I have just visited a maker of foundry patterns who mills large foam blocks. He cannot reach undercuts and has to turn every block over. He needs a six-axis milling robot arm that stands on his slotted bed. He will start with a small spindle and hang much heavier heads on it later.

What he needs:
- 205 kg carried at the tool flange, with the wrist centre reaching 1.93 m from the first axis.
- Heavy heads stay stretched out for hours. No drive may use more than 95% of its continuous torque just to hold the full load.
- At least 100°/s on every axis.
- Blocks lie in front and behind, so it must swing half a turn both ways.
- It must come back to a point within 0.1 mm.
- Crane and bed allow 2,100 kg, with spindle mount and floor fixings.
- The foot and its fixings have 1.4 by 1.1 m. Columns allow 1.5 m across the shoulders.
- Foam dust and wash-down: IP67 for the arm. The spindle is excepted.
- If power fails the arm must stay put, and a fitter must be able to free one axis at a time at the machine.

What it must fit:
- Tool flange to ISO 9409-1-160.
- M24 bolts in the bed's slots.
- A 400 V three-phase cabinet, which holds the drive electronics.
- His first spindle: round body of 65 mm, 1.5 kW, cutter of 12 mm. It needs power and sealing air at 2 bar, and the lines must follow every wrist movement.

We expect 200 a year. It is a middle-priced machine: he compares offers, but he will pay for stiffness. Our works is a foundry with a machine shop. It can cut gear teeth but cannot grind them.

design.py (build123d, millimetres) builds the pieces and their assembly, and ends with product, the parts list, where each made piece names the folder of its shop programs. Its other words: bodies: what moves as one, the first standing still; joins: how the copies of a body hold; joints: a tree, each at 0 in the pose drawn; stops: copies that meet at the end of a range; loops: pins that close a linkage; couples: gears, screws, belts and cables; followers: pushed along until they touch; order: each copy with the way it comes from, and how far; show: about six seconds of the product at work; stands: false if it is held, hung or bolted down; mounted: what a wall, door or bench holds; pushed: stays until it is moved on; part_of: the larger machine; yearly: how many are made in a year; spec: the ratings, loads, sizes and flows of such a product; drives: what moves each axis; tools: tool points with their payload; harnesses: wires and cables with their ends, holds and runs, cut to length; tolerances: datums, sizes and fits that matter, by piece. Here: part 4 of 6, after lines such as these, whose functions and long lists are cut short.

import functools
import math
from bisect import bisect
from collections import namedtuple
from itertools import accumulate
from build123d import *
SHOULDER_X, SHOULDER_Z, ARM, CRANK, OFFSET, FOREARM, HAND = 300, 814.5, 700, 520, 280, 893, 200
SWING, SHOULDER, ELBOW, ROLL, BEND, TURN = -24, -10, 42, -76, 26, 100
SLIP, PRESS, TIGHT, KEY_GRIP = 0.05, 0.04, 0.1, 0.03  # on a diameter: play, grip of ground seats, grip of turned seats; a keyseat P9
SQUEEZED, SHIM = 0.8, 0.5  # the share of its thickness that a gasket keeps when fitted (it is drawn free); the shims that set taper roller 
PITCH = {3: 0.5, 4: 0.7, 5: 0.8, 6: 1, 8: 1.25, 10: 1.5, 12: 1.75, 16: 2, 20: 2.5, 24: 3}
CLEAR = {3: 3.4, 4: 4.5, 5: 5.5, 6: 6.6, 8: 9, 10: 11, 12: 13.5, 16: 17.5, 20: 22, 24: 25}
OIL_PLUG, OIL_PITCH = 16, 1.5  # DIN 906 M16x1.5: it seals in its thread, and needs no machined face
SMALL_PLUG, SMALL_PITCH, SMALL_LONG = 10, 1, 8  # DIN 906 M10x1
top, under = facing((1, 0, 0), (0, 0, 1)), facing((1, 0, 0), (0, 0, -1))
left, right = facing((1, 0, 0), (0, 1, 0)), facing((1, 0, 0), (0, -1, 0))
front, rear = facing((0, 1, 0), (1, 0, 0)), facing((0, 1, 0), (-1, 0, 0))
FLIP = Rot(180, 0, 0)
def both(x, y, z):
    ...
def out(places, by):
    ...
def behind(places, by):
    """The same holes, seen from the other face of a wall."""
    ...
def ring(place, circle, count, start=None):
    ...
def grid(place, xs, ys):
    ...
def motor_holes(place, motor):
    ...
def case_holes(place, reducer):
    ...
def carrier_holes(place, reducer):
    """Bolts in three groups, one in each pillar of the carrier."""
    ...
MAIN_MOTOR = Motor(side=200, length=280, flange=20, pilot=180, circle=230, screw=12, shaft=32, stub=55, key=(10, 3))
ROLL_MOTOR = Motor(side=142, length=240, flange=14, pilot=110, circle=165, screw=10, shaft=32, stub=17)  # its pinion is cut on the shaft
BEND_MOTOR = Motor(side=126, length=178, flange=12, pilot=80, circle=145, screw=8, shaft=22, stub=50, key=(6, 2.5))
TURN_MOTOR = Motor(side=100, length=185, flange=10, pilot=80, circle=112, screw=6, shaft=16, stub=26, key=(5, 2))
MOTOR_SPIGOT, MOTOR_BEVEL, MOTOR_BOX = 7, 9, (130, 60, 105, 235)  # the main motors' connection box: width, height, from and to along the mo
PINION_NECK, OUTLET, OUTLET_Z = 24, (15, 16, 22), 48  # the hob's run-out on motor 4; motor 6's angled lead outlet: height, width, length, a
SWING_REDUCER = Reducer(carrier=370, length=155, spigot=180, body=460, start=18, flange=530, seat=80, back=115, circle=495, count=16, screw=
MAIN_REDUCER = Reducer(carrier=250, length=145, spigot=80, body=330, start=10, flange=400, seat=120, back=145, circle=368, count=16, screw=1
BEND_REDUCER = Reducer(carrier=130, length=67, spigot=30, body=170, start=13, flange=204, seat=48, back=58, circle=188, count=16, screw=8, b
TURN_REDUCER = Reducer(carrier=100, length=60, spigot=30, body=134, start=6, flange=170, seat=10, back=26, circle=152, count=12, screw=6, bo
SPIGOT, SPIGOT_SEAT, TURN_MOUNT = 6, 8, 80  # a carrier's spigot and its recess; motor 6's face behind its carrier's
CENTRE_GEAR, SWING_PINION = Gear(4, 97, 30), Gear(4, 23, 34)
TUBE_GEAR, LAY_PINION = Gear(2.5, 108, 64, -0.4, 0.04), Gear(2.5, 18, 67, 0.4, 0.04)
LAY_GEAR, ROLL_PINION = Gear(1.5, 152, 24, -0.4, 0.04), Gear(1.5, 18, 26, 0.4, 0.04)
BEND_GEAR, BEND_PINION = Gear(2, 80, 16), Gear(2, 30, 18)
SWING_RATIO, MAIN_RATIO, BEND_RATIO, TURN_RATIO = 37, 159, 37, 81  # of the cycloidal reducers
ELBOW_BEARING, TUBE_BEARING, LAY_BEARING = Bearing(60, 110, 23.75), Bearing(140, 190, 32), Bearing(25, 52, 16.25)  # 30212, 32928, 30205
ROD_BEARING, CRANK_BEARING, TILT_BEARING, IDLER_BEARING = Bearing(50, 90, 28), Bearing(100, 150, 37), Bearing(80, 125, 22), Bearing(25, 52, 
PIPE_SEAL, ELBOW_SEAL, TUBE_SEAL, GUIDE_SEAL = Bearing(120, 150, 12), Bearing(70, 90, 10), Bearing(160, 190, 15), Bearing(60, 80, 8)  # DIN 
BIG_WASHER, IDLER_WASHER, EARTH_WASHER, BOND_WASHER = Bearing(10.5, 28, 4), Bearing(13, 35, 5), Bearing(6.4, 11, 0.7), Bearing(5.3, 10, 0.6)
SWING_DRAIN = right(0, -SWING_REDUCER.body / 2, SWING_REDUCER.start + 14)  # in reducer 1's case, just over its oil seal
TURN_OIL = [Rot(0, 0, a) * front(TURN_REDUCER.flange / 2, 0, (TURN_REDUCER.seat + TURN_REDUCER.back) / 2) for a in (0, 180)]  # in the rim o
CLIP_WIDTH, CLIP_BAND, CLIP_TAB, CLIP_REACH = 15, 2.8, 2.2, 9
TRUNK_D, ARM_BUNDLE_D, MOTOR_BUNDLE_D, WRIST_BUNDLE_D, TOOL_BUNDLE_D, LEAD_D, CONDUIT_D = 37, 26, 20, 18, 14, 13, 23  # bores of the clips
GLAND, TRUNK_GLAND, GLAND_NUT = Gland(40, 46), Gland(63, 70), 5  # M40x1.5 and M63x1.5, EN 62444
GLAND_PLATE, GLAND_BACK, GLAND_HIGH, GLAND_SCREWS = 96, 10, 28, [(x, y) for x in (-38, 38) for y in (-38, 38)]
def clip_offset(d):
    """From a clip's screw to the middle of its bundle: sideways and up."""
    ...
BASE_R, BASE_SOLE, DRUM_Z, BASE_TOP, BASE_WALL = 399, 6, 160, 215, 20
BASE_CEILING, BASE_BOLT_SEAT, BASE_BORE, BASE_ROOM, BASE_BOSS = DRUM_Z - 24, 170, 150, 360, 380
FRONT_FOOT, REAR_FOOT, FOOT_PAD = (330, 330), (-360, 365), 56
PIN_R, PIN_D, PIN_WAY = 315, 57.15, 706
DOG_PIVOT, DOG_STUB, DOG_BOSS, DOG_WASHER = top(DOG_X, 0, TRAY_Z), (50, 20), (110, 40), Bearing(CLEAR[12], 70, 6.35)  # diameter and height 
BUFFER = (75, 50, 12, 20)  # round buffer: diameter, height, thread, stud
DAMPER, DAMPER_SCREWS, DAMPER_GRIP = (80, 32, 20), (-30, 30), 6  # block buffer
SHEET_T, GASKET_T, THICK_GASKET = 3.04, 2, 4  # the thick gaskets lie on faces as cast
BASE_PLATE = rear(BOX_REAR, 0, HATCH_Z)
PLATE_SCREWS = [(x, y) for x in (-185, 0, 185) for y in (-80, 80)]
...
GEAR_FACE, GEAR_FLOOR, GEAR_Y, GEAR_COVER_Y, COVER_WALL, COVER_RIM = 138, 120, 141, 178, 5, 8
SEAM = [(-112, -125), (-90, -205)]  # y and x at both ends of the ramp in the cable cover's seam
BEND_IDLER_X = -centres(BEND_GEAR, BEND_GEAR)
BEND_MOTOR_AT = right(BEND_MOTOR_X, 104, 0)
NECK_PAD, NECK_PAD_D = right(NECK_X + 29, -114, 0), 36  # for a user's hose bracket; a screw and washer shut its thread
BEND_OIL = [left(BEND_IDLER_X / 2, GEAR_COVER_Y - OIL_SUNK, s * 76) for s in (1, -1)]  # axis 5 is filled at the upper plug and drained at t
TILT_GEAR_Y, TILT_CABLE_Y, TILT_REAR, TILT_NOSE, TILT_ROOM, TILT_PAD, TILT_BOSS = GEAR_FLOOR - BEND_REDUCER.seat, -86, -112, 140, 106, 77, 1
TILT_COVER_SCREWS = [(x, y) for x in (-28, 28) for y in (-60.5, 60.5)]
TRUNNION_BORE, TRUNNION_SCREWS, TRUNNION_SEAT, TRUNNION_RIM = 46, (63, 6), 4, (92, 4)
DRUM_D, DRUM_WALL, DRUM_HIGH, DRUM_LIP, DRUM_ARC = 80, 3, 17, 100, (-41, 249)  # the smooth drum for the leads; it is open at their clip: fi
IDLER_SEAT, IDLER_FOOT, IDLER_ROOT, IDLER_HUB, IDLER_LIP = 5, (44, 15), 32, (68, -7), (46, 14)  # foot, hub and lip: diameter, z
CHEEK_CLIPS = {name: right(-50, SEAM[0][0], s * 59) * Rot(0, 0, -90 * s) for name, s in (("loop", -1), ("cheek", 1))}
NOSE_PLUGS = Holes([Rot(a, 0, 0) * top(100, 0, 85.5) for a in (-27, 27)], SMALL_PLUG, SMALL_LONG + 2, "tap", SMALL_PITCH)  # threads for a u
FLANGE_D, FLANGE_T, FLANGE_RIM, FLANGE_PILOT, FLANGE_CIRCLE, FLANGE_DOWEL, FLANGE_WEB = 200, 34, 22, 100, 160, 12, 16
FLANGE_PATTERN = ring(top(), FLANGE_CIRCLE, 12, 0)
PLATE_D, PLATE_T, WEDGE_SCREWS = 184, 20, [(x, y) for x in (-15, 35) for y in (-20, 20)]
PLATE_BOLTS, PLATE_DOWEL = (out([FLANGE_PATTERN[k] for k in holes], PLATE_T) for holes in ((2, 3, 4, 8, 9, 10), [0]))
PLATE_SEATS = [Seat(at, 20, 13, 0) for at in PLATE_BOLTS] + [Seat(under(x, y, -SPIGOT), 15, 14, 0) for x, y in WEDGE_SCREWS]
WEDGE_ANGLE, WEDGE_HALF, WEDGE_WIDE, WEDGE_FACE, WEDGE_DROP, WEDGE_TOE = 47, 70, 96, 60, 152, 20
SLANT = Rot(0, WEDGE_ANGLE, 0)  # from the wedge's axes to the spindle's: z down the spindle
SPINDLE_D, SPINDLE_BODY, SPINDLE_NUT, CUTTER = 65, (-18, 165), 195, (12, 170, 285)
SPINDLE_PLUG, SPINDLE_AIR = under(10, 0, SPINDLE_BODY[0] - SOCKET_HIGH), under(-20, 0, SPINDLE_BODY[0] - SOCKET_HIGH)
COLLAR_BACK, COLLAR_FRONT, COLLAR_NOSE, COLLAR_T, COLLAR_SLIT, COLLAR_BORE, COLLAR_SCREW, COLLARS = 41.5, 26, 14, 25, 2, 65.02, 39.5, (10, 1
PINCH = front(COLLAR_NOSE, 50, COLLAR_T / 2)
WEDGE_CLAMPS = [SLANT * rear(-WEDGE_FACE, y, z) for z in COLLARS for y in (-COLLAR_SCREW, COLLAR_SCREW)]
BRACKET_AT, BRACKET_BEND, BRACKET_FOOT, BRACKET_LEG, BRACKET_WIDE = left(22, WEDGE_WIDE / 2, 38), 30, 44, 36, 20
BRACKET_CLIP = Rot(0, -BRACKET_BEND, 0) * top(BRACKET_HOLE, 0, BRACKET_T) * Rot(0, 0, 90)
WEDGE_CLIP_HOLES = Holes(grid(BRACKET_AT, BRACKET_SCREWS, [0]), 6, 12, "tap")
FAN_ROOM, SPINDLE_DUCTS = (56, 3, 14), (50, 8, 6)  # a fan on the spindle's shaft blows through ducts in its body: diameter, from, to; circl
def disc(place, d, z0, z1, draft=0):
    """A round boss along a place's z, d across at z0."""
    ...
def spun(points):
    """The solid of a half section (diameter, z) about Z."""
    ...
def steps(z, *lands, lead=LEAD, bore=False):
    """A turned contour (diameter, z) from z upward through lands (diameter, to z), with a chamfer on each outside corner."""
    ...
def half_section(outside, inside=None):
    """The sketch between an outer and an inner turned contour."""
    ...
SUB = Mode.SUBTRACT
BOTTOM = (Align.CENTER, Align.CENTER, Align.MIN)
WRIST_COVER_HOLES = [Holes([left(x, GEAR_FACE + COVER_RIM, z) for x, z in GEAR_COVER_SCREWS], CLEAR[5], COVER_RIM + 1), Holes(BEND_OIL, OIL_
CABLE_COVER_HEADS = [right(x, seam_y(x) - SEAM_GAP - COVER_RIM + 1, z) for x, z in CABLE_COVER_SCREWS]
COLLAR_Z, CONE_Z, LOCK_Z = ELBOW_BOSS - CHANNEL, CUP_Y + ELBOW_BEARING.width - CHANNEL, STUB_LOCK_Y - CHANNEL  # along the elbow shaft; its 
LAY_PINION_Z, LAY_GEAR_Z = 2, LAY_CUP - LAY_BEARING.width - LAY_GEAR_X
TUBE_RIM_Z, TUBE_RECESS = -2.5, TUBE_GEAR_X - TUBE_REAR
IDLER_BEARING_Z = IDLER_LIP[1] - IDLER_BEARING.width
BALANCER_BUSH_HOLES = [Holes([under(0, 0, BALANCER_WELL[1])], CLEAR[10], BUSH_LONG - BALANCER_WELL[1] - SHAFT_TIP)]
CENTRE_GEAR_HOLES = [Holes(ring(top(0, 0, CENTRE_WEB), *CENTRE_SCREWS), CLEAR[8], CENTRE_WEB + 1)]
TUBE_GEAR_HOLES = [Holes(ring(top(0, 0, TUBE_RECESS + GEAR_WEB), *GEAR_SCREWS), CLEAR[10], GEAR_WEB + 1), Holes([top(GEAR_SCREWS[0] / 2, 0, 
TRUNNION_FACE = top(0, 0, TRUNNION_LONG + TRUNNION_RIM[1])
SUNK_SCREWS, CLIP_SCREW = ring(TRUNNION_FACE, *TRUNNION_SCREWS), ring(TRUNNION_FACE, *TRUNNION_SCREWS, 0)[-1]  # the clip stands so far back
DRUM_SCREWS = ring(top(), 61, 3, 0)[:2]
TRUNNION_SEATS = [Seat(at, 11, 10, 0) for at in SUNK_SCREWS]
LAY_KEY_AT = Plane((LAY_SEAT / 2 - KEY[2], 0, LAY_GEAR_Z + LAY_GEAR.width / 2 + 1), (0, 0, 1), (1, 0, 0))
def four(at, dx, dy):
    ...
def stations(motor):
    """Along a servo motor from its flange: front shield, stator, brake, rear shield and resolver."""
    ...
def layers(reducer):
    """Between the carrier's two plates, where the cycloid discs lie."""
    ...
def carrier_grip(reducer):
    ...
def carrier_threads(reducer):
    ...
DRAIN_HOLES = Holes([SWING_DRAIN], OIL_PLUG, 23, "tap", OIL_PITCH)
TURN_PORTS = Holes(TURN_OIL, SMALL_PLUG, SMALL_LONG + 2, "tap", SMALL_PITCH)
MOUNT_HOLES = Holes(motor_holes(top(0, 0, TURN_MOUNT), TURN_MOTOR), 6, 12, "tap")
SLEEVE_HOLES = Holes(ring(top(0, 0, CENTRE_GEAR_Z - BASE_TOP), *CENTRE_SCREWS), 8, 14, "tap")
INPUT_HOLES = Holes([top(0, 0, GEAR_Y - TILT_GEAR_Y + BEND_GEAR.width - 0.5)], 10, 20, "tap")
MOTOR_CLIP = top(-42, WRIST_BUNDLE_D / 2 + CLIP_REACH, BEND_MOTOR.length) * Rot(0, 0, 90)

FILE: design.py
def make_battery():
    with BuildPart() as pack:
        Box(*BATTERY, align=BOTTOM)
        fillet(pack.edges().filter_by(Axis.X).group_by(Axis.Z)[-1], 7)
        Box(BATTERY[0] + 26, 20, 3, align=BOTTOM)
        with Locations(*[(x, 0) for x in BATTERY_SCREWS]):
            Hole(CLEAR[4] / 2)
    return pack.part


def make_spindle_body():
    first, last = SPINDLE_BODY
    with BuildPart() as spindle:
        revolve(half_section(steps(first, (SPINDLE_D - 3, first + 14), (SPINDLE_D, last - 12), (SPINDLE_D - 8, last - 4), (40, last), lead=1.5)), Axis.Z)
        add([disc(top(), 20 + SLIP, first + FAN_ROOM[1], last), disc(top(), 37, first + 44, last - 44)], mode=SUB)
        add(disc(top(0, 0, first), *FAN_ROOM), mode=SUB)
        add([disc(at, SPINDLE_DUCTS[2], first + FAN_ROOM[1], last) for at in ring(top(), *SPINDLE_DUCTS[:2])], mode=SUB)
        with Locations((0, 0, first + FAN_ROOM[1])), PolarLocations(SPINDLE_D / 2, 8):  # air inlets
            Box(16, 14, 4, align=BOTTOM, mode=SUB)
        add([disc(SPINDLE_PLUG, 23, 0, -SOCKET_HIGH), disc(SPINDLE_AIR, 11, 0, -SOCKET_HIGH)])
    return spindle.part


def make_spindle_shaft():
    first, last = SPINDLE_BODY
    with BuildPart() as shaft:
        add(spun([(0, first + 7), *steps(first + 7, (20, first + 45), (36, last - 45), (20, last + 4), (28, last + 14), lead=0), (22, SPINDLE_NUT), (CUTTER[0], SPINDLE_NUT), (CUTTER[0], CUTTER[1]), (0, CUTTER[1])]))
        with Locations((0, 0, first + 7)), PolarLocations(FAN_ROOM[0] / 2 - 11, 7):  # fan
            Box(19, 1.5, 6, align=BOTTOM)
    return shaft.part


def make_cutter():
    d, first, tip = CUTTER
    with BuildPart() as cutter:
        add(disc(top(), d, first, tip))
        fillet(cutter.edges().sort_by(Axis.Z)[-1], d / 3)
        add([disc(at, 0.6 * d, SPINDLE_NUT + 20, tip) for at in ring(top(), 0.9 * d, 2)], mode=SUB)  # two flutes
    return cutter.part


BASE = Rot(0, 0, -90)
FRAME = BASE * Rot(0, 0, SWING)
HUB = FRAME * Pos(SHOULDER_X, 0, SHOULDER_Z)
LOWER = HUB * Rot(0, SHOULDER, 0)
CRANKED = HUB * Rot(0, ELBOW, 0)
ROD = CRANKED * Pos(-CRANK, 0, 0) * Rot(0, SHOULDER - ELBOW, 0)
UPPER = LOWER * Pos(0, 0, ARM) * Rot(0, ELBOW - SHOULDER, 0)
FORK = UPPER * Pos(FOREARM, 0, OFFSET) * Rot(ROLL, 0, 0)
TUBE = FORK * front(-FOREARM)
TILT = FORK * Rot(0, BEND, 0)
FLANGE = TILT * Pos(HAND, 0, 0) * Rot(TURN, 0, 0) * Rot(0, 90, 0)
WEDGE = FLANGE * Pos(0, 0, PLATE_T)
SPINDLE = WEDGE * SLANT * Pos(-WEDGE_FACE - COLLAR_BACK, 0, 0)

COPIES, BODIES, JOINS = {}, {"base": []}, []  # places by piece, copies by body


def point(place):
    return [round(v, 4) for v in place.position]


def way(place, x=0, y=0, z=1):
    return [round(v, 7) for v in ((place * Pos(x, y, z)).position - place.position).normalized()]


def on(link, places):
    return [link * at for at in places]


def fit(piece, body_name, *places):
    """Sets copies of a piece on a body, and gives their names."""
    first = len(COPIES.setdefault(piece, []))
    COPIES[piece] += places
    names = [f"{piece}-{first + k + 1}" for k in range(len(places))]
    BODIES.setdefault(body_name, []).extend(names)
    return names


def put(names, place=None, travel=0):
    """A step of assembly: the copies come in against the place's z."""
    return {"put": names, "from": way(place), "travel": travel} if travel else {"put": names}


def put_from_aside(names, place, travel, aside):
    return {"put": names, "path": [[travel * v for v in way(place)], [aside * v for v in way(place, 1, 0, 0)]]}


def lay(piece, body_name, place, travel=0, pressed=None, back=False):
    """Fits one copy and gives its step; back: it comes from behind its own origin."""
    names = fit(piece, body_name, place)
    if pressed:
        JOINS.append([names[0], pressed, "press"])
    return put(names, place * FLIP if back else place, travel)


def screws(m, length, body_name, places, grip=0, travel=0):
    return put(fit(f"Screw M{m}x{length}", body_name, *out(places, grip)), places[0], travel or length + 5)


def group(name, place, travel, *inner):
    return [{"group": name, "steps": list(inner)}, put(["@" + name], place, travel)]


def bearing(name, place, outer, inner, travel, back=False):
    """Both rings of a bearing; outer and inner are (body, the copy that the ring is pressed to, or None if it slides)."""
    rings = fit(f"{name} outer ring", outer[0], place) + fit(f"{name} inner ring", inner[0], place)
    JOINS.extend([copy, mate, "press"] for copy, (_, mate) in zip(rings, (outer, inner)) if mate)
    return put(rings, place * FLIP if back else place, travel)


def damper(body_name, place):
    return [lay("Damper", body_name, place, 30), screws(6, 16, body_name, damper_holes(place), DAMPER_GRIP, 40)]


def washered(body_name, places):
    """Screws whose large washers clamp the rim of an eccentric."""
    return [put(fit("Large washer", body_name, *out(places, LAY_PROUD)), places[0], 110), screws(10, 20, body_name, places, LAY_PROUD + BIG_WASHER.width, 110)]


CLIPS = {}  # clips and glands by name: copy, and the place of the bundle, along its y


def clip(name, d, body_name, place, length=12, travel=20, aside=0):
    """aside: clip and screw are brought in sideways, and the screw takes a short key."""
    steps = [lay(f"Clip {d}", body_name, place, travel), screws(6, length, body_name, [place], CLIP_TAB, max(travel, length + 5))]
    CLIPS[f"{name} clip"] = steps[0]["put"][0], place * clip_offset(d)
    return [put_from_aside(step["put"], place * Rot(0, 0, 90), travel, aside) for step in steps] if aside else steps


GLAND_FACES = {}  # by name: the body, the outer face of the plate, and the way in


def gland_plate(name, body_name, place, travel=30, aside=100, pieces=("Gland plate", "Gland gasket"), size=GLAND, spots=GLAND_SCREWS):
    """A plate with its welded nut and its gasket. They are closed rings, so they go on before the harness is pulled through."""
    plate = place * Pos(0, 0, SQUEEZED * THICK_GASKET)
    face = plate * Pos(0, 0, SHEET_T)
    inner = [lay(pieces[0], body_name, plate), lay(f"Nut M{size.thread}", body_name, plate * FLIP, 15)]
    JOINS.append([inner[1]["put"][0], inner[0]["put"][0], "weld"])
    step = put_from_aside([f"@{name} plate"], place, travel, aside) if aside else put([f"@{name} plate"], place, travel)
    GLAND_FACES[name] = body_name, face, step
    return [lay(pieces[1], body_name, place, travel), {"group": f"{name} plate", "steps": inner}, step, step | {"put": fit("Screw M6x16", body_name, *[face * Pos(*p) for p in spots])}]


def gland(name, d):
    """Its halves and its slit insert close round the laid cables; then it is screwed into its plate."""
    body_name, face, way_in = GLAND_FACES[name]
    step = way_in | {"put": fit(f"Gland {d}", body_name, face)}
    CLIPS[f"{name} gland"] = step["put"][0], face * Pos(0, 0, (GLAND_HIGH - GLAND_BACK) / 2) * Rot(90, 0, 0)
    return step


SOCKETS = {}  # name: copy, and the place of its mouth

MOTOR_SOCKETS = {  # power and signals have sockets of their own; motor 6 has leads
    "Main": {use: (part, left(MAIN_MOTOR.side / 2 + x, MOTOR_BOX[0] / 2, MOTOR_BOX[2] + z)) for use, part, x, z in (("power", "socket", 33, 30), ("resolver", "signal socket", 44, 68), ("brake", "signal socket", 44, 90))},
    "Roll": {use: (part, right(0, -ROLL_MOTOR.side / 2, ROLL_MOTOR.length - z)) for use, part, z in (("power", "socket", 30), ("resolver", "signal socket", 72), ("brake", "signal socket", 100))},
    "Bend": {use: (part, top(22, y, BEND_MOTOR.length) * Rot(0, 0, 90)) for use, part, y in (("power", "socket", -11), ("signal", "signal socket", 12))},
    "Turn": {"leads": ("grommet", top(-(TURN_MOTOR.side + OUTLET[0]) / 2, 0, OUTLET_Z))}}


def servo(name, size, motor, body_name, place, pinion=None):
    """All copies of a servo motor; its rotor is a body of its own, and stands as its pinion does."""
    names = [n for part in ("housing", "cap", "stator", "brake", "resolver", "O-ring") for n in fit(f"{size} motor {part}", body_name, place)]
    names += fit(f"{size} motor bearing", body_name, place, place * Pos(0, 0, stations(motor)[4])) + fit(f"{size} motor rotor", f"{name} rotor", pinion or place)
    names += fit(f"{size} motor pinion", f"{name} rotor", pinion) if pinion and motor != ROLL_MOTOR else []
    for use, (part, at) in MOTOR_SOCKETS[size].items():
        names += fit(f"{size} motor {part}", body_name, place * at)
        SOCKETS[f"{name} {use}"] = names[-1], place * at * Pos(0, 0, SOCKET_HIGH if motor in (MAIN_MOTOR, ROLL_MOTOR) else BLOCK_HIGH)
    return names


def cycloidal(size, reducer, case, carrier, drive=None):
    """All copies of a reducer; case, carrier and drive are (body, place)."""
    low, high = layers(reducer)
    names = fit(f"{size} reducer case", *case) + fit(f"{size} reducer O-ring", *case) + fit(f"{size} reducer bearing", case[0], *[case[1] * Pos(0, 0, z) for z in (reducer.start, high)])
    names += fit(f"{size} reducer carrier", *carrier) + fit(f"{size} reducer disc", carrier[0], *[carrier[1] * Pos(0, 0, z) for z in (low, (low + high) / 2 + 1)])
    return names + (fit(f"{size} reducer input", *drive) if drive else [])


def meshed(place, gear, other_place, other):
    """The place turned about its z so that its gear's teeth fall into the other's gaps."""
    bearing_of = lambda a, b: math.degrees(math.atan2(*tuple((a.inverse() * b).position)[1::-1]))
    same = 1 if Vector(way(place)).dot(Vector(way(other_place))) > 0 else -1
    return place * Rot(0, 0, bearing_of(place, other_place) + (180 + same * bearing_of(other_place, place) * other.teeth) / gear.teeth)


def panel(piece, nut, body_name, place):
    return [lay(piece, body_name, place, 30), lay(nut, body_name, behind([place], SHEET_T)[0], 15)]


# ---------------------------------------------------------------- base and axis 1
PLATE = BASE * BASE_PLATE * Pos(0, 0, SQUEEZED * THICK_GASKET)
PLATE_FACE = PLATE * Pos(0, 0, SHEET_T)
DOG, STRIP = BASE * DOG_PIVOT, BASE * MARK_AT
WHEEL_1, MOTOR_1 = FRAME * top(0, 0, CENTRE_GEAR_Z), FRAME * SWING_MOTOR_AT * Rot(0, 0, 180)
ORDER = [
    lay("Base", "base", BASE),
    lay("Stop dog", "dog", DOG * Pos(0, 0, 0.3), 30), lay("Dog washer", "base", DOG * Pos(0, 0, DOG_STUB[1]), 20), screws(12, 20, "base", [DOG], DOG_STUB[1] + DOG_WASHER.width),
    screws(20, 20, "base", on(BASE, DOG_STOPS)),
    *group("frame", BASE, 200,
           lay("Frame", "frame", FRAME),
           *group("reducer 1", BASE * FLIP, 200,
                  put(cycloidal("Swing", SWING_REDUCER, ("frame", FRAME * top(0, 0, BASE_TOP)), ("base", BASE * top(0, 0, BASE_TOP)), ("centre gear", FRAME * top(0, 0, BASE_TOP)))),
                  lay("Oil plug", "frame", FRAME * top(0, 0, BASE_TOP) * SWING_DRAIN, 20), lay("Cable pipe", "base", BASE, 220, "Swing reducer carrier-1"),
                  lay("Centre gear", "centre gear", WHEEL_1, 100), screws(8, 30, "centre gear", on(WHEEL_1, CENTRE_GEAR_HOLES[0].places))),
           screws(12, 55, "frame", case_holes(FRAME * under(0, 0, BASE_TOP + SWING_REDUCER.seat), SWING_REDUCER)),
           lay("Seal 120", "frame", FRAME * under(0, 0, PIPE_Z[1] - 4), 40, "Frame-1", True),
           lay("Stop pin", "frame", FRAME * top(PIN_R), 90, back=True), screws(10, 40, "frame", [FRAME * PIN_SCREW])),
    screws(16, 70, "base", behind(on(BASE, BASE_BOLT_HOLES.places), BASE_TOP - BASE_BOLT_SEAT)),
    *[lay("Dowel 8", "base", STRIP * Pos(x, y, -14), 20, "Base-1") for x, y in MARK_DOWELS],
    lay("Zero strip", "base", STRIP, 8), screws(12, 20, "base", on(BASE, STOP_PADS[-1:]), MARK_T), screws(12, 12, "base", on(BASE, STOP_PADS[-5:-2:2])),
    put(fit("Oil plug", "frame", *on(FRAME, FRAME_OIL)), BASE, 20), lay("Oil plug", "frame", FRAME * FRAME_LEVEL, 20),
    *[put(fit("Buffer", "frame", at) + fit("Buffer plate", "frame", at), at, 40) for at in on(FRAME, FRAME_DAMPERS)], *damper("frame", FRAME * CHEEK_DAMPER),
    put(servo("swing", "Main", MAIN_MOTOR, "frame", MOTOR_1, meshed(MOTOR_1, SWING_PINION, WHEEL_1, CENTRE_GEAR)), BASE, 120),
    screws(12, 35, "frame", motor_holes(MOTOR_1, MAIN_MOTOR), MAIN_MOTOR.flange),
]

# ---------------------------------------------------------------- shoulder: axes 2 and 3
def balancer_pose(shoulder):
    """The balancer's lean from upright, and its length from eye to eye, at this angle of axis 2."""
    x, z = (BALANCER_LEVER * f(math.radians(shoulder)) for f in (math.sin, math.cos))
    z += SHOULDER_Z - CLEVIS_AT.position.Z - CLEVIS_HIGH
    return math.degrees(math.atan2(x, z)), math.hypot(x, z)


CAP_SEAT = LOWER * left(0, LEG_GAP[0], 0) * Rot(0, 0, 90)
BALANCER_LEAN, BALANCER_NOW = balancer_pose(SHOULDER)
CYLINDER = FRAME * CLEVIS_AT * Pos(0, 0, CLEVIS_HIGH) * Rot(0, BALANCER_LEAN, 0)
PLUNGER, BALANCER_BUSH = CYLINDER * Pos(0, 0, BALANCER_NOW), LOWER * left(0, BALANCER_BUSH_Y, BALANCER_LEVER)
BALANCER = fit("Balancer cylinder", "balancer", CYLINDER) + fit("Balancer rod", "balancer rod", PLUNGER)
for eye, outer, inner in ((CYLINDER, "balancer", "frame"), (PLUNGER, "balancer rod", "lower arm")):
    at = eye * left(0, -BALANCER_BEARING.width / 2, 0)
    BALANCER += fit("Balancer bearing outer ring", outer, at) + fit("Balancer bearing inner ring", inner, at)
ORDER += [lay("Clevis bracket", "frame", FRAME * CLEVIS_AT, 30), screws(12, 35, "frame", on(FRAME, CLEVIS_HOLES), CLEVIS[2], 70)]
ORDER += group("lower arm", BASE, 520,
               lay("Lower arm", "lower arm", LOWER),
               *[step for at in on(LOWER, FOLD_DAMPERS) for step in damper("lower arm", at)],
               put(BALANCER, CYLINDER * FLIP, 340),
               lay("Balancer shaft", "lower arm", LOWER * right(0, SHAFT_Y, BALANCER_LEVER), 150, "Lower arm-1", True), lay("Balancer bush", "lower arm", BALANCER_BUSH, 210, "Lower arm-1", True),
               screws(10, 100, "lower arm", [BALANCER_BUSH * BALANCER_BUSH_HOLES[0].places[0]], travel=210),
               bearing("Crank bearing", LOWER * right(0, CRANK_BEARING_Y, 0), ("lower arm", None), ("crank", "Crank trunnion-1"), 110),
               lay("Seal 120", "lower arm", LOWER * left(0, STEP_Y + 1, 0), 70, "Lower arm-1", True),
               *group("crank", LOWER * right(), 110, lay("Crank", "crank", CRANKED), lay("Crank trunnion", "crank", CRANKED * left(0, CRANK_Y + CRANK_PAD, 0), 50, "Crank-1")),
               put_from_aside(fit("Crank cap", "lower arm", CAP_SEAT), CAP_SEAT, 30, 260))  # until then its bore lets an anvil back the bearing's inner ring
JOINS += [["Crank cap-1", "Lower arm-1", "press"], ["Balancer bearing inner ring-2", "Balancer shaft-1", "press"], ["Balancer bush-1", "Balancer shaft-1", "press"],
          ["Balancer bearing outer ring-1", "Balancer cylinder-1", "press"], ["Balancer bearing outer ring-2", "Balancer rod-1", "press"]]  # the lower inner ring floats in the clevis
CIRCLIPS = on(CYLINDER, both(0, CLEVIS_WIDE / 2 + 0.25, 0))
ORDER += [*group("clevis pin", CYLINDER * right(), 80, lay("Clevis pin", "frame", CYLINDER * left()), lay("Pin circlip", "frame", CIRCLIPS[1], 15)), lay("Pin circlip", "frame", CIRCLIPS[0], 15)]
JOINS += [[f"Pin circlip-{k}", "Clevis pin-1", "snap"] for k in (1, 2)]
for k, (name, link_name, link, face, side) in enumerate((("shoulder", "lower arm", LOWER, left(0, CARRIER_Y, 0), 1), ("crank", "crank", CRANKED, right(0, -CARRIER_Y, 0), -1))):
    seat = HUB * face * Pos(0, 0, MAIN_REDUCER.length)
    clock = Rot(0, 0, 135 - 45 * side)  # motor 2's box hangs down, motor 3's points back
    motor_at = seat * Pos(0, 0, ADAPTER_HIGH) * clock
    ORDER += [put(cycloidal("Main", MAIN_REDUCER, ("frame", HUB * face), (link_name, link * face), (f"{name} rotor", HUB * face * clock)), seat, 160),
              screws(16, 150, link_name, carrier_holes(link * face, MAIN_REDUCER), carrier_grip(MAIN_REDUCER)),
              lay("Motor flange", "frame", seat, 80), screws(12, 70, "frame", case_holes(seat, MAIN_REDUCER), ADAPTER_PLATE),
              put(fit("Oil plug", "frame", *on(seat, ADAPTER_OIL)), seat, 20),
              put(servo(name, "Main", MAIN_MOTOR, "frame", motor_at), seat, 80), screws(12, 40, "frame", motor_holes(motor_at, MAIN_MOTOR), MAIN_MOTOR.flange)]
ORDER += group("hose guard", LOWER * front(), 260, lay("Guard tube", "lower arm", LOWER * left(GUARD_AT[0], 0, GUARD_AT[1])),
               lay("Guard stay", "lower arm", LOWER * right(0, GUARD_Y + STAY_T, 0), 30, back=True), lay("Guard stay", "lower arm", LOWER * right(0, -GUARD_Y, 0), 100))
JOINS += [[f"Guard stay-{k}", "Guard tube-1", "weld"] for k in (1, 2)]  # MIG fillets
ORDER += [screws(10, 20, "lower arm", [LOWER * both(x, GUARD_Y, z)[k] for x, z in STAY_SCREWS], STAY_T, 120) for k in (0, 1)]

# ---------------------------------------------------------------- upper arm: axis 4
# All six gearboxes run in oil. Gear cover, wrist cover and motor flanges go on metal to metal, with flange sealant.
COVER = UPPER * LID
WHEEL_4 = TUBE * under(0, 0, TUBE_GEAR_X)
LAY = meshed(UPPER * rear(LAY_CUP - LAY_BEARING.width, LAY_Y, OFFSET), LAY_PINION, WHEEL_4, TUBE_GEAR)
MOTOR_4 = COVER * ROLL_MOTOR_AT
HOSE_BRACKET = UPPER * HOSE_AT
ORDER += group("upper arm", LOWER, 300,
               lay("Arm housing", "upper arm", UPPER),
               bearing("Tube bearing", TUBE * top(0, 0, FRONT_CUP), ("upper arm", "Arm housing-1"), ("forearm", "Forearm tube-1"), 80),
               lay("Seal 160", "upper arm", TUBE * under(0, 0, NOSE_X - 3), 30, "Arm housing-1", True),
               lay("Forearm tube", "forearm", TUBE, 400),
               bearing("Tube bearing", TUBE * under(0, 0, REAR_CUP), ("upper arm", "Arm housing-1"), ("forearm", "Forearm tube-1"), 140),
               lay("Tube shim", "forearm", WHEEL_4 * Pos(0, 0, -SHIM), 110), lay("Dowel 8", "forearm", TUBE * TUBE_DOWELS[1] * Pos(0, 0, -10), 100, "Forearm tube-1"),
               lay("Lay sleeve", "upper arm", UPPER * LAY_SLEEVE_AT, 130),
               bearing("Lay bearing", UPPER * rear(LAY_CUP, LAY_Y, OFFSET), ("upper arm", "Lay sleeve-1"), ("lay shaft", "Lay shaft-1"), 130),
               *group("tube gear", COVER, 110, lay("Tube gear", "forearm", WHEEL_4), lay("Cable guide", "forearm", WHEEL_4 * Pos(0, 0, TUBE_RECESS + 2), 40, "Tube gear-1"),
                      lay("Gear O-ring", "forearm", WHEEL_4 * Pos(0, 0, TUBE_RECESS), 30, back=True)),
               screws(10, 35, "forearm", on(WHEEL_4, TUBE_GEAR_HOLES[0].places)),
               *group("lay shaft", COVER, 130, lay("Lay shaft", "lay shaft", LAY), lay("Key 22", "lay shaft", LAY * LAY_KEY_AT.location, 20, "Lay shaft-1"),
                      lay("Lay gear", "lay shaft", LAY * Pos(0, 0, LAY_GEAR_Z), 60, "Lay shaft-1"),
                      bearing("Lay bearing", LAY * under(0, 0, LAY_SPAN + LAY_BEARING.width), ("upper arm", "Lay cap-1"), ("lay shaft", "Lay shaft-1"), 30, True)),
               *[lay("Dowel 8", "upper arm", COVER * Pos(x, y, -10), 20, "Arm housing-1") for x, y in LID_DOWELS],
               lay("Gear cover", "upper arm", COVER, 60), screws(8, 40, "upper arm", [COVER * top(x, y, LID_T) for x, y in LID_SCREWS]),
               lay("Lay tie", "upper arm", UPPER * rear(LAY_CUP + TIE_SLOT[2] - TIE_PLAY, LAY_Y, OFFSET), 160),
               *group("lay cap", COVER, 40, lay("Lay cap", "upper arm", COVER * LAY_CAP_AT), lay("Cap O-ring", "upper arm", COVER * LAY_CAP_AT, 15, back=True),
                      lay("Lay shim", "upper arm", COVER * top(LAY_Y, 0, LAY_BEARING.width), 25, back=True)),
               *washered("upper arm", on(COVER, CAP_CLAMPS)),
               lay("Seal 60", "upper arm", COVER * under(0, 0, LID_T - 4), 30, "Gear cover-1", True), put(fit("Oil plug", "upper arm", *on(COVER, LID_OIL)), COVER, 20),
               put(servo("roll", "Roll", ROLL_MOTOR, "upper arm", MOTOR_4, meshed(MOTOR_4, ROLL_PINION, LAY, LAY_GEAR)), COVER, 80),
               screws(10, 30, "upper arm", motor_holes(MOTOR_4, ROLL_MOTOR), ROLL_MOTOR.flange),
               lay("Hose bracket", "upper arm", HOSE_BRACKET, 30), screws(8, 16, "upper arm", [HOSE_BRACKET * Pos(x, y, 0) for x, y in HOSE_SCREWS], BRACKET_T),
               *panel("Panel socket", "Nut M20", "upper arm", HOSE_BRACKET * behind([HOSE_SOCKET], BRACKET_T)[0]), *panel("Air union", "Nut M14", "upper arm", HOSE_BRACKET * behind([HOSE_AIR], BRACKET_T)[0]))
JOINS += [["Tube gear-1", "Forearm tube-1", "press"]]

# ---------------------------------------------------------------- elbow and rod
for k, side in enumerate(on(UPPER, both(0, 0, 0))):
    at = lambda y: side * Pos(0, 0, y)
    ORDER += [lay("Seal 70", "lower arm", at(PRONG_IN + 3), 80, "Lower arm-1"), lay("Elbow shaft", "upper arm", at(CHANNEL), 130, "Arm housing-1"), lay("Set screw", "upper arm", UPPER * STUB_LOCKS[k], 60),
              bearing("Elbow bearing", at(CUP_Y), ("lower arm", "Lower arm-1"), ("upper arm", f"Elbow shaft-{k + 1}"), 60),
              lay("Lock nut", "upper arm", at(CUP_Y + ELBOW_BEARING.width), 40), lay("End cap", "lower arm", at(PRONG_OUT), 20, "Lower arm-1")]
EYES = (("crank", ROD), ("upper arm", ROD * Pos(0, 0, ARM)))
ORDER += group("rod", ROD * rear(), 250, lay("Rod", "rod", ROD),
               *[bearing("Rod bearing", eye * left(0, -ROD_BEARING.width / 2, 0), ("rod", "Rod-1"), (link_name, f"Rod shaft-{k + 1}"), 50) for k, (link_name, eye) in enumerate(EYES)],
               *[lay("Rod seal", "rod", eye * side, 30, "Rod-1") for _, eye in EYES for side in both(0, 0, 0)])  # a light press; once fitted, the lugs' milled lands trap the seals
for (link_name, eye), lugs in zip(EYES, ("Crank-1", "Arm housing-1")):
    ORDER += [lay("Rod shaft", link_name, eye * right(0, LUG_OUT, 0), 150, lugs, True), lay("Thrust bush", link_name, eye * left(0, -LUG_OUT, 0), 160, lugs, True),
              screws(10, 40, link_name, [eye * right(0, BUSH_WELL - LUG_OUT, 0)], travel=130)]
JOINS += [[f"Thrust bush-{k}", f"Rod shaft-{k}", "press"] for k in (1, 2)]

# ---------------------------------------------------------------- wrist: axes 5 and 6
REDUCER_6, CARRIER_6 = TILT * rear(HAND - FLANGE_T), FLANGE * under(0, 0, -FLANGE_T)
MOTOR_6, MOTOR_5 = REDUCER_6 * Pos(0, 0, TURN_MOUNT), FORK * BEND_MOTOR_AT
GEAR_SIDE, CABLE_SIDE = FORK * left(), FORK * right()
WHEEL_5 = FORK * left(0, GEAR_Y, 0)
IDLER = meshed(FORK * left(BEND_IDLER_X, GEAR_Y, 0), BEND_GEAR, WHEEL_5, BEND_GEAR)
TRUNNION, TILT_LID = TILT * right(0, TILT_CABLE_Y + TRUNNION_SEAT, 0), TILT * rear(TILT_REAR - SQUEEZED * GASKET_T)
ORDER += [lay("Dowel 8", "forearm", TUBE * TUBE_DOWELS[0] * Pos(0, 0, -10), 20, "Forearm tube-1"), lay("Joint O-ring", "forearm", TUBE * top(0, 0, TUBE_FRONT), 20)]
ORDER += group("wrist", TUBE, 60,
               lay("Wrist fork", "forearm", FORK), lay("Throat plug", "forearm", FORK * front(THROAT + 0.7), 200, "Wrist fork-1"),
               lay("Large washer", "forearm", FORK * NECK_PAD, 10), screws(10, 20, "forearm", [FORK * NECK_PAD], BIG_WASHER.width),
               *group("tilt housing", TUBE, 300,
                      lay("Tilt housing", "hand", TILT), *[lay("Small plug", "hand", at, 15) for at in on(TILT, NOSE_PLUGS.places)],
                      *group("drive 6", TILT * front(), 260,
                             put(cycloidal("Turn", TURN_REDUCER, ("hand", REDUCER_6), ("flange", CARRIER_6), ("turn rotor", REDUCER_6))),
                             *[lay("Small plug", "hand", at, 15) for at in on(REDUCER_6, TURN_OIL)],
                             put(servo("turn", "Turn", TURN_MOTOR, "hand", MOTOR_6), MOTOR_6, 40),
                             screws(6, 20, "hand", motor_holes(MOTOR_6, TURN_MOTOR), TURN_MOTOR.flange)),
                      screws(6, 30, "hand", case_holes(TILT * front(TILT_NOSE), TURN_REDUCER), TURN_REDUCER.back - TURN_REDUCER.seat),
                      lay("Tilt gasket", "hand", TILT * rear(TILT_REAR), 20), lay("Tilt cover", "hand", TILT_LID, 20), screws(5, 12, "hand", [TILT_LID * Pos(x, y, 0) for x, y in TILT_COVER_SCREWS], SHEET_T)),
               put(cycloidal("Bend", BEND_REDUCER, ("forearm", FORK * left(0, TILT_GEAR_Y, 0)), ("hand", TILT * left(0, TILT_GEAR_Y, 0)), ("wrist gear", FORK * left(0, TILT_GEAR_Y, 0))), GEAR_SIDE, 80),
               screws(8, 25, "forearm", case_holes(FORK * left(0, GEAR_FLOOR, 0), BEND_REDUCER), BEND_REDUCER.back - BEND_REDUCER.seat),
               screws(10, 70, "hand", carrier_holes(TILT * left(0, TILT_GEAR_Y, 0), BEND_REDUCER), carrier_grip(BEND_REDUCER), 80),
               bearing("Tilt bearing", FORK * left(0, SEAM[0][0], 0), ("forearm", "Wrist fork-1"), ("hand", "Tilt trunnion-1"), 40, True),
               lay("Tilt trunnion", "hand", TRUNNION, 50), screws(6, 35, "hand", on(TRUNNION, SUNK_SCREWS), -TRUNNION_SEATS[0].depth, 50),
               lay("Lead drum", "hand", TRUNNION * TRUNNION_FACE, 30), screws(4, 10, "hand", on(TRUNNION * TRUNNION_FACE, DRUM_SCREWS), DRUM_WALL, 35),
               put(servo("bend", "Bend", BEND_MOTOR, "forearm", MOTOR_5, meshed(MOTOR_5, BEND_PINION, IDLER, BEND_GEAR)), CABLE_SIDE, 290),
               screws(8, 20, "forearm", motor_holes(MOTOR_5, BEND_MOTOR), BEND_MOTOR.flange, 240),
               lay("Wrist gear", "wrist gear", WHEEL_5, 30),
               lay("Idler pin", "forearm", FORK * left(BEND_IDLER_X, GEAR_FLOOR - IDLER_SEAT, 0), 60),
               *group("idler", GEAR_SIDE, 30, lay("Idler gear", "idler", IDLER), bearing("Idler bearing", IDLER * Pos(0, 0, IDLER_BEARING_Z), ("idler", "Idler gear-1"), ("forearm", "Idler pin-1"), 30, True),
                      lay("Circlip", "idler", IDLER * under(0, 0, IDLER_BEARING_Z), 15)),
               lay("Large washer", "wrist gear", WHEEL_5 * Pos(0, 0, BEND_GEAR.width), 10), screws(10, 20, "wrist gear", [WHEEL_5], BEND_GEAR.width + BIG_WASHER.width),
               lay("Idler washer", "forearm", IDLER * Pos(0, 0, IDLER_LIP[1]), 10), screws(12, 60, "forearm", [IDLER], IDLER_LIP[1] + IDLER_WASHER.width),
               put(fit("Wrist cover", "forearm", FORK), GEAR_SIDE, 50), screws(5, 16, "forearm", on(FORK, WRIST_COVER_HOLES[0].places)), put(fit("Oil plug", "forearm", *on(FORK, BEND_OIL)), GEAR_SIDE, 20),
               lay("Tool flange", "flange", FLANGE, 30), screws(10, 30, "flange", carrier_holes(FLANGE * top(0, 0, FLANGE_WEB - FLANGE_T), TURN_REDUCER), travel=55))
JOINS += [["Circlip-1", "Idler gear-1", "snap"]]
ORDER += [put_from_aside(fit("Screw M10x35", "forearm", at), at, 36, 60) for at in on(TUBE, behind(TUBE_HOLES[0].places, JOINT_T))]

# ---------------------------------------------------------------- boards, harness and covers
MEASURE = FRAME * MEASURE_AT * Pos(0, 0, MEASURE_POST)
UNDERSIDE = BASE * Pos(0, 0, BOTTOM_SEAT - SQUEEZED * THICK_GASKET - BOTTOM_T)
POCKET_LID = FRAME * POCKET_FACE * Pos(0, 0, SQUEEZED * GASKET_T)
BRAKE, MEMBRANE, BUTTON_GUARD = (POCKET_LID * Pos(BRAKE_X, 0, z) for z in (-BRAKE_POST - BOARD_T, SHEET_T, SHEET_T + SQUEEZED * GASKET_T))
ORDER += [
    *gland_plate("guide", "upper arm", COVER * top(0, 0, LID_T)), *gland_plate("pocket", "frame", FRAME * POCKET_GLAND, 262, -560),
    *gland_plate("pipe", "frame", FRAME * PIPE_MOUTH, 170, 0, ("Pipe cover", "Pipe gasket"), TRUNK_GLAND, PIPE_SCREWS),
    lay("Battery", "frame", FRAME * BATTERY_AT, 180), screws(4, 10, "frame", grid(FRAME * BATTERY_AT, BATTERY_SCREWS, [0]), 3, 180),
    # the harness is pulled in here; then its clips and glands are closed round it, from the wrist down
    *clip("trunnion", LEAD_D, "hand", TRUNNION * CLIP_SCREW * Rot(0, 0, 180), travel=30),
    *[step for name, at in CHEEK_CLIPS.items() for step in clip(name, LEAD_D, "forearm", FORK * at)],
    *clip("wrist", WRIST_BUNDLE_D, "forearm", MOTOR_5 * MOTOR_CLIP, 10), gland("guide", WRIST_BUNDLE_D),
    lay("Back shell", "upper arm", HOSE_BRACKET * SHELL_AT, 12),  # it comes threaded on its cable
    *[step for name, at in FLANK_CLIPS.items() for step in clip(name, TOOL_BUNDLE_D, "upper arm", UPPER * at)], *clip("channel", ARM_BUNDLE_D, "upper arm", UPPER * CHANNEL_CLIP),
    *[step for name, at in zip(("arm low", "arm high"), ARM_CLIPS) for step in clip(name, ARM_BUNDLE_D, "lower arm", LOWER * at, travel=210)],
    gland("pocket", ARM_BUNDLE_D),
    *[step for name, (at, d) in FLOOR_CLIPS.items() for step in clip(name, d, "frame", FRAME * at, 10, *((15, -300) if name == "shoulder" else (110,)))],  # motor 1 stands behind that one
    gland("pipe", TRUNK_D), *clip("inlet", TRUNK_D, "base", BASE * BASE_CLIP),
    lay("Earth washer", "base", BASE * EARTH_STUD, 15), lay("Earth screw", "base", BASE * EARTH_STUD * Pos(0, 0, EARTH_WASHER.width), 15),
    put(fit("Standoff", "frame", *board_holes(FRAME * MEASURE_AT, MEASURE_BOARD)), MEASURE, 180),
    lay("Measurement board", "frame", MEASURE, 180), screws(4, 8, "frame", board_holes(MEASURE, MEASURE_BOARD), BOARD_T, 180),
    lay("Connector gasket", "base", BASE * BASE_PLATE, 20),
    *group("connector plate", PLATE, 50, lay("Connector plate", "base", PLATE), lay("Power socket", "base", PLATE_FACE * Pos(*POWER_SOCKET_AT), 30),
           screws(4, 10, "base", behind([PLATE * Pos(*p) for p in four(POWER_SOCKET_AT, *POWER_SCREWS)], 0)),
           *panel("Signal socket", "Nut M16", "base", PLATE_FACE * Pos(*SIGNAL_SOCKET_AT)), *panel("Panel socket", "Nut M20", "base", PLATE_FACE * Pos(*SPINDLE_SOCKET_AT)),
           *panel("Air union", "Nut M14", "base", PLATE_FACE * Pos(*AIR_AT))),
    screws(6, 16, "base", [PLATE_FACE * Pos(*p) for p in PLATE_SCREWS]),
    lay("Bottom gasket", "base", BASE * Pos(0, 0, BOTTOM_SEAT - THICK_GASKET), 20, back=True),
    lay("Bottom plate", "base", UNDERSIDE, 20, back=True), put(fit("Button screw", "base", *(UNDERSIDE * under(x, y) for x, y in BOTTOM_SCREWS)), UNDERSIDE * FLIP, 20),
    lay("Pocket gasket", "frame", FRAME * POCKET_FACE, 20),
    *group("pocket cover", POCKET_LID, 50, lay("Pocket cover", "frame", POCKET_LID), lay("Button membrane", "frame", MEMBRANE, 20), lay("Button guard", "frame", BUTTON_GUARD, 20),
           put(fit("Spacer", "frame", *out(board_holes(BRAKE, BRAKE_BOARD), BOARD_T)), BRAKE * FLIP, 20), screws(4, 12, "frame", board_holes(BUTTON_GUARD, BRAKE_BOARD), SHEET_T),
           lay("Brake board", "frame", BRAKE, 30, back=True), screws(4, 6, "frame", behind(board_holes(BRAKE, BRAKE_BOARD), 0))),
    screws(6, 16, "frame", [POCKET_LID * Pos(*p) for p in POCKET_SCREWS], SHEET_T),
    put(fit("Cable gasket", "forearm", FORK), CABLE_SIDE, 60), put(fit("Cable cover", "forearm", FORK), CABLE_SIDE, 70),
    # serrated washers on two bare seats earth the cover through its screws
    put(fit("Bond washer", "forearm", *on(FORK, CABLE_COVER_HEADS[-2:])), CABLE_SIDE, 60), screws(5, 20, "forearm", on(FORK, CABLE_COVER_HEADS[:-2] + out(CABLE_COVER_HEADS[-2:], BOND_WASHER.width)), travel=60),
    lay("Gauge plug", "frame", FRAME * CHEEK_GAUGES[0], 20, "Frame-1"),
]

# ---------------------------------------------------------------- in the cell: floor clamps and spindle
ANCHORS = on(BASE, FLOOR_BOLTS)
for turn in (0, 180):
    bar = BASE * Pos(REAR_FOOT[0], 0, 0) * Rot(0, 0, turn) * Pos(0, BASE_R + 1 - CLAMP_LIP, 0)
    ORDER += [lay("Floor clamp", "base", bar, 80)]
    ANCHORS += on(bar, CLAMP_HOLES[0].places)
STUDS = [name for k, at in enumerate(ANCHORS) for name in fit("Foot stud" if k < len(FLOOR_BOLTS) else "Clamp stud", "base", Pos(at.position.X, at.position.Y, 0))]
ORDER += [put(STUDS, BASE, 110), put(fit("Floor nut", "base", *ANCHORS), BASE, 60)]
ELBOW_CLAMP, TOOL_BRACKET = HOSE_BRACKET * HOSE_CLAMP_AT, WEDGE * BRACKET_AT
HOLDER = TOOL_BRACKET * BRACKET_CLIP
CLIPS["spindle clip"] = "Hose holder-1", HOLDER * clip_offset(CONDUIT_D)
COLLAR_PLACES = [SPINDLE * Pos(0, 0, z - COLLAR_T / 2) * Rot(0, 0, 90) for z in COLLARS]
ORDER += [lay("Dowel 12", "flange", FLANGE * FLANGE_PATTERN[0] * Pos(0, 0, -12), 20, "Tool flange-1"),
          *group("spindle mount", FLANGE, 40, lay("Tool adapter", "flange", FLANGE), lay("Spindle bracket", "flange", WEDGE, 20),
                 screws(8, 30, "flange", [FLANGE * s.place * Pos(0, 0, -s.depth) for s in PLATE_SEATS[-4:]], travel=50)),
          screws(12, 25, "flange", on(FLANGE, PLATE_BOLTS), -13, 40),
          put(fit("Spindle collar", "flange", *COLLAR_PLACES), SPINDLE * rear(), 30), screws(6, 80, "flange", on(WEDGE, WEDGE_CLAMPS), COLLAR_BACK + COLLAR_FRONT),
          put(fit("Spindle body", "flange", SPINDLE) + fit("Spindle shaft", "spindle", SPINDLE) + fit("Cutter", "spindle", SPINDLE), SPINDLE, 200),
          screws(6, 25, "flange", [at * PINCH for at in COLLAR_PLACES]),
          *group("spindle clip", TOOL_BRACKET, 30, lay("Clip bracket", "flange", TOOL_BRACKET), lay("Hose holder", "flange", HOLDER, 20), screws(6, 14, "flange", [HOLDER], CLIP_TAB),
                 lay("Nut M6", "flange", behind([HOLDER], BRACKET_T)[0], 15)),
          screws(6, 12, "flange", on(WEDGE, WEDGE_CLIP_HOLES.places), BRACKET_T),
          put(fit("Hose clamp", "upper arm", ELBOW_CLAMP) + fit("Clamp cover", "upper arm", ELBOW_CLAMP * Pos(0, 0, HOSE_CLAMP[2])), ELBOW_CLAMP, 40),
          screws(10, 90, "upper arm", on(HOSE_BRACKET, HOSE_CLAMP_HOLES), HOSE_CLAMP[2] + CLAMP_COVER),
          put_from_aside(fit("Nut M10", "upper arm", *behind(on(HOSE_BRACKET, HOSE_CLAMP_HOLES), BRACKET_T)), ELBOW_CLAMP * FLIP, 15, -150)]
JOINS += [["Spindle body-1", f"Spindle collar-{k}", "clamp"] for k in (1, 2)]


# ================================================================ pieces
ORANGE = "#e2541c paint"
BEARING_STEEL, STAINLESS, ACETAL, RUBBER = "bearing steel 100Cr6", "stainless steel 304", "acetal (POM)", "rubber NBR"
IRON, STEEL, CARBON_STEEL, ALLOY, GEAR_STEEL, CAST_ALUMINIUM, ALUMINIUM = "ductile iron", "mild steel S235", "steel C45", "alloy steel 42CrMo4", "case-hardening steel 16MnCr5", "aluminium A356", "aluminium 6061-T6"


def thread(place, d, depth, pitch=None, male=False):
    return {"male": male, "d": d, "pitch": pitch or PITCH[d], "from": point(place), "to": point(place * Pos(0, 0, -depth))}


def threads(holes):
    return [thread(at, holes.d, holes.depth, holes.pitch) for at in holes.places]


def bought(name, material, finish, grams, **more):
    return {"bought": name, "material": material, "finish": finish, "grams": grams, **more}


MADE = {(IRON, ORANGE): ["Base", "Frame", "Motor flange", "Lower arm", "Crank", "Rod", "Arm housing", "Forearm tube", "Wrist fork", "Tilt housing"],
        (CAST_ALUMINIUM, ORANGE): ["Gear cover", "Wrist cover", "Cable cover"],
        ("PA12", "grey plastic"): ["Lead drum"],
        (ALLOY, "ground steel"): ["Tube gear", "Lay shaft", "Lay gear"],
        (ALLOY, "steel"): ["Centre gear", "Wrist gear", "Idler gear", "Crank trunnion", "Elbow shaft", "Idler pin", "Tilt trunnion"],
        (ALLOY, ORANGE): ["Rod shaft", "Thrust bush"], (ALLOY, "blackened steel"): ["Stop dog"], (ALLOY, "nickel"): ["Tool flange"],
        (CARBON_STEEL, "steel"): ["Cable pipe", "Cable guide", "Lay sleeve", "Lay tie"], (CARBON_STEEL, ORANGE): ["Lay cap"], (CARBON_STEEL, "zinc steel"): ["Stop pin"],
        (STEEL, "zinc steel"): ["Dog washer", "Bottom plate", "Connector plate", "Gland plate", "Pipe cover"],
        (STEEL, ORANGE): ["Pocket cover", "Button guard", "Tilt cover"], (STEEL, "#4c4842 paint"): ["Guard tube", "Hose bracket", "Zero strip"], (STEEL, "light grey paint"): ["Guard stay"],
        (STEEL, "blackened steel"): ["Floor clamp", "Clip bracket"],
        (ALUMINIUM, "aluminium"): ["Tool adapter", "Spindle collar"], (ALUMINIUM, "black anodised"): ["Spindle bracket"],
        (ACETAL, "black plastic"): ["Rod seal"], (RUBBER, "black rubber"): ["Connector gasket", "Pocket gasket", "Button membrane", "Cable gasket", "Tilt gasket", "Gland gasket", "Pipe gasket", "Bottom gasket"],
        ("FR4", "green"): ["Measurement board", "Brake board"], (ALLOY, "phosphated steel"): ["Balancer shaft", "Balancer bush"]}
PIECES = {name: {"folder": name.lower().replace(" ", "_"), "material": material, "finish": finish} for (material, finish), names in MADE.items() for name in names}
PIECES["Elbow shaft"]["threads"] = [thread(under(0, 0, CONE_Z), NUT.bore, NUT.width + 2, 2, True)]

MOTOR_PARTS = {"housing": (ALUMINIUM, ORANGE), "cap": (ALUMINIUM, ORANGE), "stator": ("copper", "copper"), "rotor": (ALLOY, "steel"), "brake": (STEEL, "blackened steel"), "resolver": (STEEL, "brass"),
               "bearing": (BEARING_STEEL, "ground steel"), "O-ring": (RUBBER, "black rubber"), "pinion": (GEAR_STEEL, "ground steel")}
SERVOS = {"Main": ("5.5 kW, 35 N m and 20 A up to 1500 rpm, 3500 rpm at most, flange 200", (8000, 2000, 10000, 6500, 3500, 500, 250, 3, 1800)),  # rating, and grams of each part
          "Roll": ("3.5 kW, 24 N m and 8 A up to 1400 rpm, 2000 rpm at most, flange 142, pinion cut on its shaft", (3800, 1200, 4900, 3510, 1900, 400, 120, 2)),
          "Bend": ("2.5 kW, 14 N m and 5.8 A up to 1700 rpm, 2500 rpm at most, flange 126", (2200, 900, 2900, 2000, 1100, 280, 80, 1, 440)),
          "Turn": ("1.8 kW, 9 N m and 4.5 A up to 1900 rpm, 3000 rpm at most, flange 100", (1350, 650, 1900, 1200, 730, 180, 45, 1))}
for size, (rating, masses) in SERVOS.items():
    unit = f"AC servo motor 400 V {rating}, with shaft seal, resolver, PTC thermistor in the winding and 24 V spring brake"
    for (part, look), grams in zip(MOTOR_PARTS.items(), masses):
        PIECES[f"{size} motor {part}"] = bought(unit, *look, grams)
    for part, _ in MOTOR_SOCKETS[size].values():
        PIECES[f"{size} motor {part}"] = bought(unit, "PA6", "black plastic", {("Main", "socket"): 22, ("Roll", "socket"): 6}.get((size, part), 2))
PIECES["Bend motor cap"]["threads"] = [thread(MOTOR_CLIP, 6, 10)]
REDUCER_PARTS = {"case": (BEARING_STEEL, ORANGE), "carrier": (BEARING_STEEL, "blackened steel"), "disc": (BEARING_STEEL, "ground steel"), "bearing": (BEARING_STEEL, "ground steel"),
                 "input": (GEAR_STEEL, "steel"), "O-ring": (RUBBER, "black rubber")}
REDUCERS = {"Swing": (f"hollow, {SWING_RATIO}:1, 4900 N m", (48000, 62000, 11000, 6000, 5000, 34)), "Main": (f"{MAIN_RATIO}:1, 4900 N m", (24000, 26000, 5000, 4000, 1300, 24)),
            "Bend": (f"flat, with splined input shaft, {BEND_RATIO}:1, 1200 N m", (4200, 4700, 560, 370, 250, 3)), "Turn": (f"with motor mount and two oil ports, {TURN_RATIO}:1, 650 N m", (4000, 2700, 300, 310, 100, 2))}
for size, (rating, masses) in REDUCERS.items():
    for (part, look), grams in zip(REDUCER_PARTS.items(), masses):
        PIECES[f"{size} reducer {part}"] = bought(f"cycloidal reducer, {rating}, with main bearings and oil seal", *look, grams)
PIECES["Turn reducer case"]["finish"] = "steel"
for piece, holes in (("Swing reducer carrier", carrier_threads(SWING_REDUCER)), ("Turn reducer carrier", carrier_threads(TURN_REDUCER)), ("Turn reducer case", MOUNT_HOLES),
                     ("Swing reducer case", DRAIN_HOLES), ("Swing reducer input", SLEEVE_HOLES), ("Bend reducer input", INPUT_HOLES)):
    PIECES[piece]["threads"] = threads(holes)
PIECES["Turn reducer case"]["threads"] += threads(TURN_PORTS)
for name, unit, size, grams in (("Elbow", "taper roller bearing 30212", ELBOW_BEARING, 880), ("Tube", "taper roller bearing 32928", TUBE_BEARING, 2500), ("Lay", "taper roller bearing 30205", LAY_BEARING, 150),
                                ("Rod", "sealed spherical roller bearing BS2-2210-2RS, greased for life", ROD_BEARING, 700), ("Crank", "spherical roller bearing 23020", CRANK_BEARING, 2300),
                                ("Tilt", "sealed ball bearing 6016-2RS, clearance C4", TILT_BEARING, 860), ("Idler", "ball bearing 6205", IDLER_BEARING, 130)):
    for part, share in (("outer", 0.36), ("inner", 0.64)):
        PIECES[f"{name} bearing {part} ring"] = bought(f"{unit}, {size.bore} x {size.d} x {size.width}", BEARING_STEEL, "ground steel", round(share * grams))
for seal in (PIPE_SEAL, ELBOW_SEAL, TUBE_SEAL, GUIDE_SEAL):
    PIECES[f"Seal {seal.bore}"] = bought(f"rotary shaft seal {seal.bore} x {seal.d} x {seal.width}, type A, nbr", "rubber", "black rubber", seal.bore)
for d in (TRUNK_D, ARM_BUNDLE_D, MOTOR_BUNDLE_D, WRIST_BUNDLE_D, TOOL_BUNDLE_D, LEAD_D):
    PIECES[f"Clip {d}"] = bought(f"cushioned cable clamp DIN 3016-1 for a bundle of {d}, band 15, screw M6", "zinc steel", "black rubber", d - 4)
for d, size in ((TRUNK_D, TRUNK_GLAND), (ARM_BUNDLE_D, GLAND), (WRIST_BUNDLE_D, GLAND)):
    PIECES[f"Gland {d}"] = bought(f"split cable gland M{size.thread}x1.5, IP67, with its sealing washer and a slit multi-hole insert for a bundle of {d}", "PA6", "black plastic", 28 if size == GLAND else 70,
                                  threads=[thread(top(), size.thread, GLAND_BACK, 1.5, True)])
    PIECES[f"Nut M{size.thread}"] = bought(f"steel hex lock nut M{size.thread}x1.5, {size.across} across flats", STEEL, "zinc steel", 24 if size == GLAND else 44, threads=[thread(under(), size.thread, GLAND_NUT, 1.5)])
for name, length in FLOOR_STUDS.items():
    PIECES[name] = bought(f"T-slot stud M24, class 8.8, {length} over the bed", "bolt steel 23MnB4", "blackened steel", round(3.5 * length), threads=[thread(top(0, 0, length), 24, 55, male=True)])
# Every screw but those on serrated washers goes in with locking compound, which also seals those that reach an oil room.
PIECES |= {name: {"bought": f"ISO4762 {name.split()[1]} 12.9"} for name in COPIES if name.startswith("Screw")}
for size in ("M12x70", "M12x55", "M12x40", "M12x35", "M10x35", "M8x40", "M5x12"):  # painted with the robot
    PIECES[f"Screw {size}"]["finish"] = ORANGE
BUFFER_UNIT = "polyurethane rubber buffer {} x {} M{}, 95 Shore A, one stud".format(*BUFFER)
CLAMP_UNIT = "split dress-pack clamp for corrugated conduit NW 17, with sliding double trumpet and steel cover plate"
SPINDLE_UNIT = "air-cooled milling spindle motor 65 mm with its own fan, 1.5 kW, 230 V, 24000 rpm, with its cable, ER20 collet with mini nut, and foam cutter 12 x 115"
BALANCER_UNIT = (f"nitrogen gas spring for balancing robot arms, 14300 N fully out at 90 bar, 22700 N fully in, stroke {BALANCER_STROKE}, {BALANCER_LONG} between its eyes, "
                 "with charging valve, rod wiper and a sealed spherical roller bearing BS2-2205-2RS in each eye")
PIECES |= {
    "Balancer cylinder": bought(BALANCER_UNIT, CARBON_STEEL, "black paint", 3700), "Balancer rod": bought(BALANCER_UNIT, ALLOY, "chrome", 2300),
    "Balancer bearing outer ring": bought(BALANCER_UNIT, BEARING_STEEL, "ground steel", 90), "Balancer bearing inner ring": bought(BALANCER_UNIT, BEARING_STEEL, "ground steel", 160),
    "Clevis bracket": bought("clevis bracket ISO 8132 form A, size 25, 32 kN", CARBON_STEEL, "blackened steel", 1550), "Clevis pin": bought("hardened pivot pin ISO 8132, 25 f8, grooved for circlips", ALLOY, "blackened steel", 250),
    "Pin circlip": bought("external circlip DIN 471 25 x 1.2", "spring steel", "blackened steel", 2, flexible=True),
    "Earth screw": {"bought": "ISO4762 M6x10"}, "Button screw": {"bought": "ISO7380 M5x16"}, "Nut M6": {"bought": "ISO7040 M6"}, "Nut M10": {"bought": "ISO4032 M10"}, "Dowel 8": {"bought": "ISO2338 8x20"}, "Dowel 12": {"bought": "ISO2338 12x24"},
    "Buffer": bought(BUFFER_UNIT, "rubber", "black rubber", 310, threads=[thread(top(), *BUFFER[2:], male=True)]), "Buffer plate": bought(BUFFER_UNIT, "zinc steel", "zinc steel", 75),
    "Standoff": bought(f"hexagon standoff M4 x {MEASURE_POST}, male and female", "brass C360", "nickel", 5, threads=[thread(top(), 4, 8, male=True), thread(top(0, 0, MEASURE_POST), 4, 9)]),
    "Spacer": bought(f"hexagon spacer M4 x {BRAKE_POST}, tapped through", "brass C360", "nickel", 3, threads=[thread(under(), 4, BRAKE_POST)]),
    "Floor nut": bought("clamping nut M24, 36 across flats", CARBON_STEEL, "blackened steel", 105, threads=[thread(under(), 24, 21)]),
    "Oil plug": bought("taper screw plug DIN 906 M16x1.5, coated with thread sealant, hexagon socket 8", STEEL, "zinc steel", 13, threads=[thread(top(), OIL_PLUG, 10, OIL_PITCH, True)]),
    "Small plug": bought("taper screw plug DIN 906 M10x1, coated with thread sealant, hexagon socket 5", STEEL, "blackened steel", 4, threads=[thread(top(), SMALL_PLUG, SMALL_LONG, SMALL_PITCH, True)]),
    "Set screw": bought("set screw ISO 4028 M10x25, dog point, hexagon socket 5", ALLOY, "blackened steel", 11, threads=[thread(top(), SET_SCREW[0], SET_SCREW[1] - SET_SCREW[3], male=True)]),
    "Damper": bought("polyurethane rubber block buffer {} x {} x {}, 90 Shore A, with two steel washers moulded in".format(*DAMPER), "rubber", "#a04418 plastic", 60),
    "Earth washer": bought("serrated lock washer DIN 6798 A M6", "spring steel", "zinc steel", 0.3), "Bond washer": bought("serrated lock washer DIN 6798 A M5", "spring steel", "zinc steel", 0.2),
    "Hose holder": bought("hinged holder for corrugated conduit NW 17, with bend-relief trumpet, screw M6", "PA6", "black plastic", 12),
    "Hose clamp": bought(CLAMP_UNIT, "PA6", "black plastic", 250), "Clamp cover": bought(CLAMP_UNIT, STEEL, "blackened steel", 270),
    "Gauge plug": bought("flanged protective plug for a hole of 8", "HDPE", "#d8b82a plastic", 3),
    "Gear O-ring": bought("O-ring {} x {}, NBR".format(*GEAR_RING), RUBBER, "black rubber", 2), "Joint O-ring": bought("O-ring {} x {}, NBR".format(*JOINT_RING), RUBBER, "black rubber", 3),
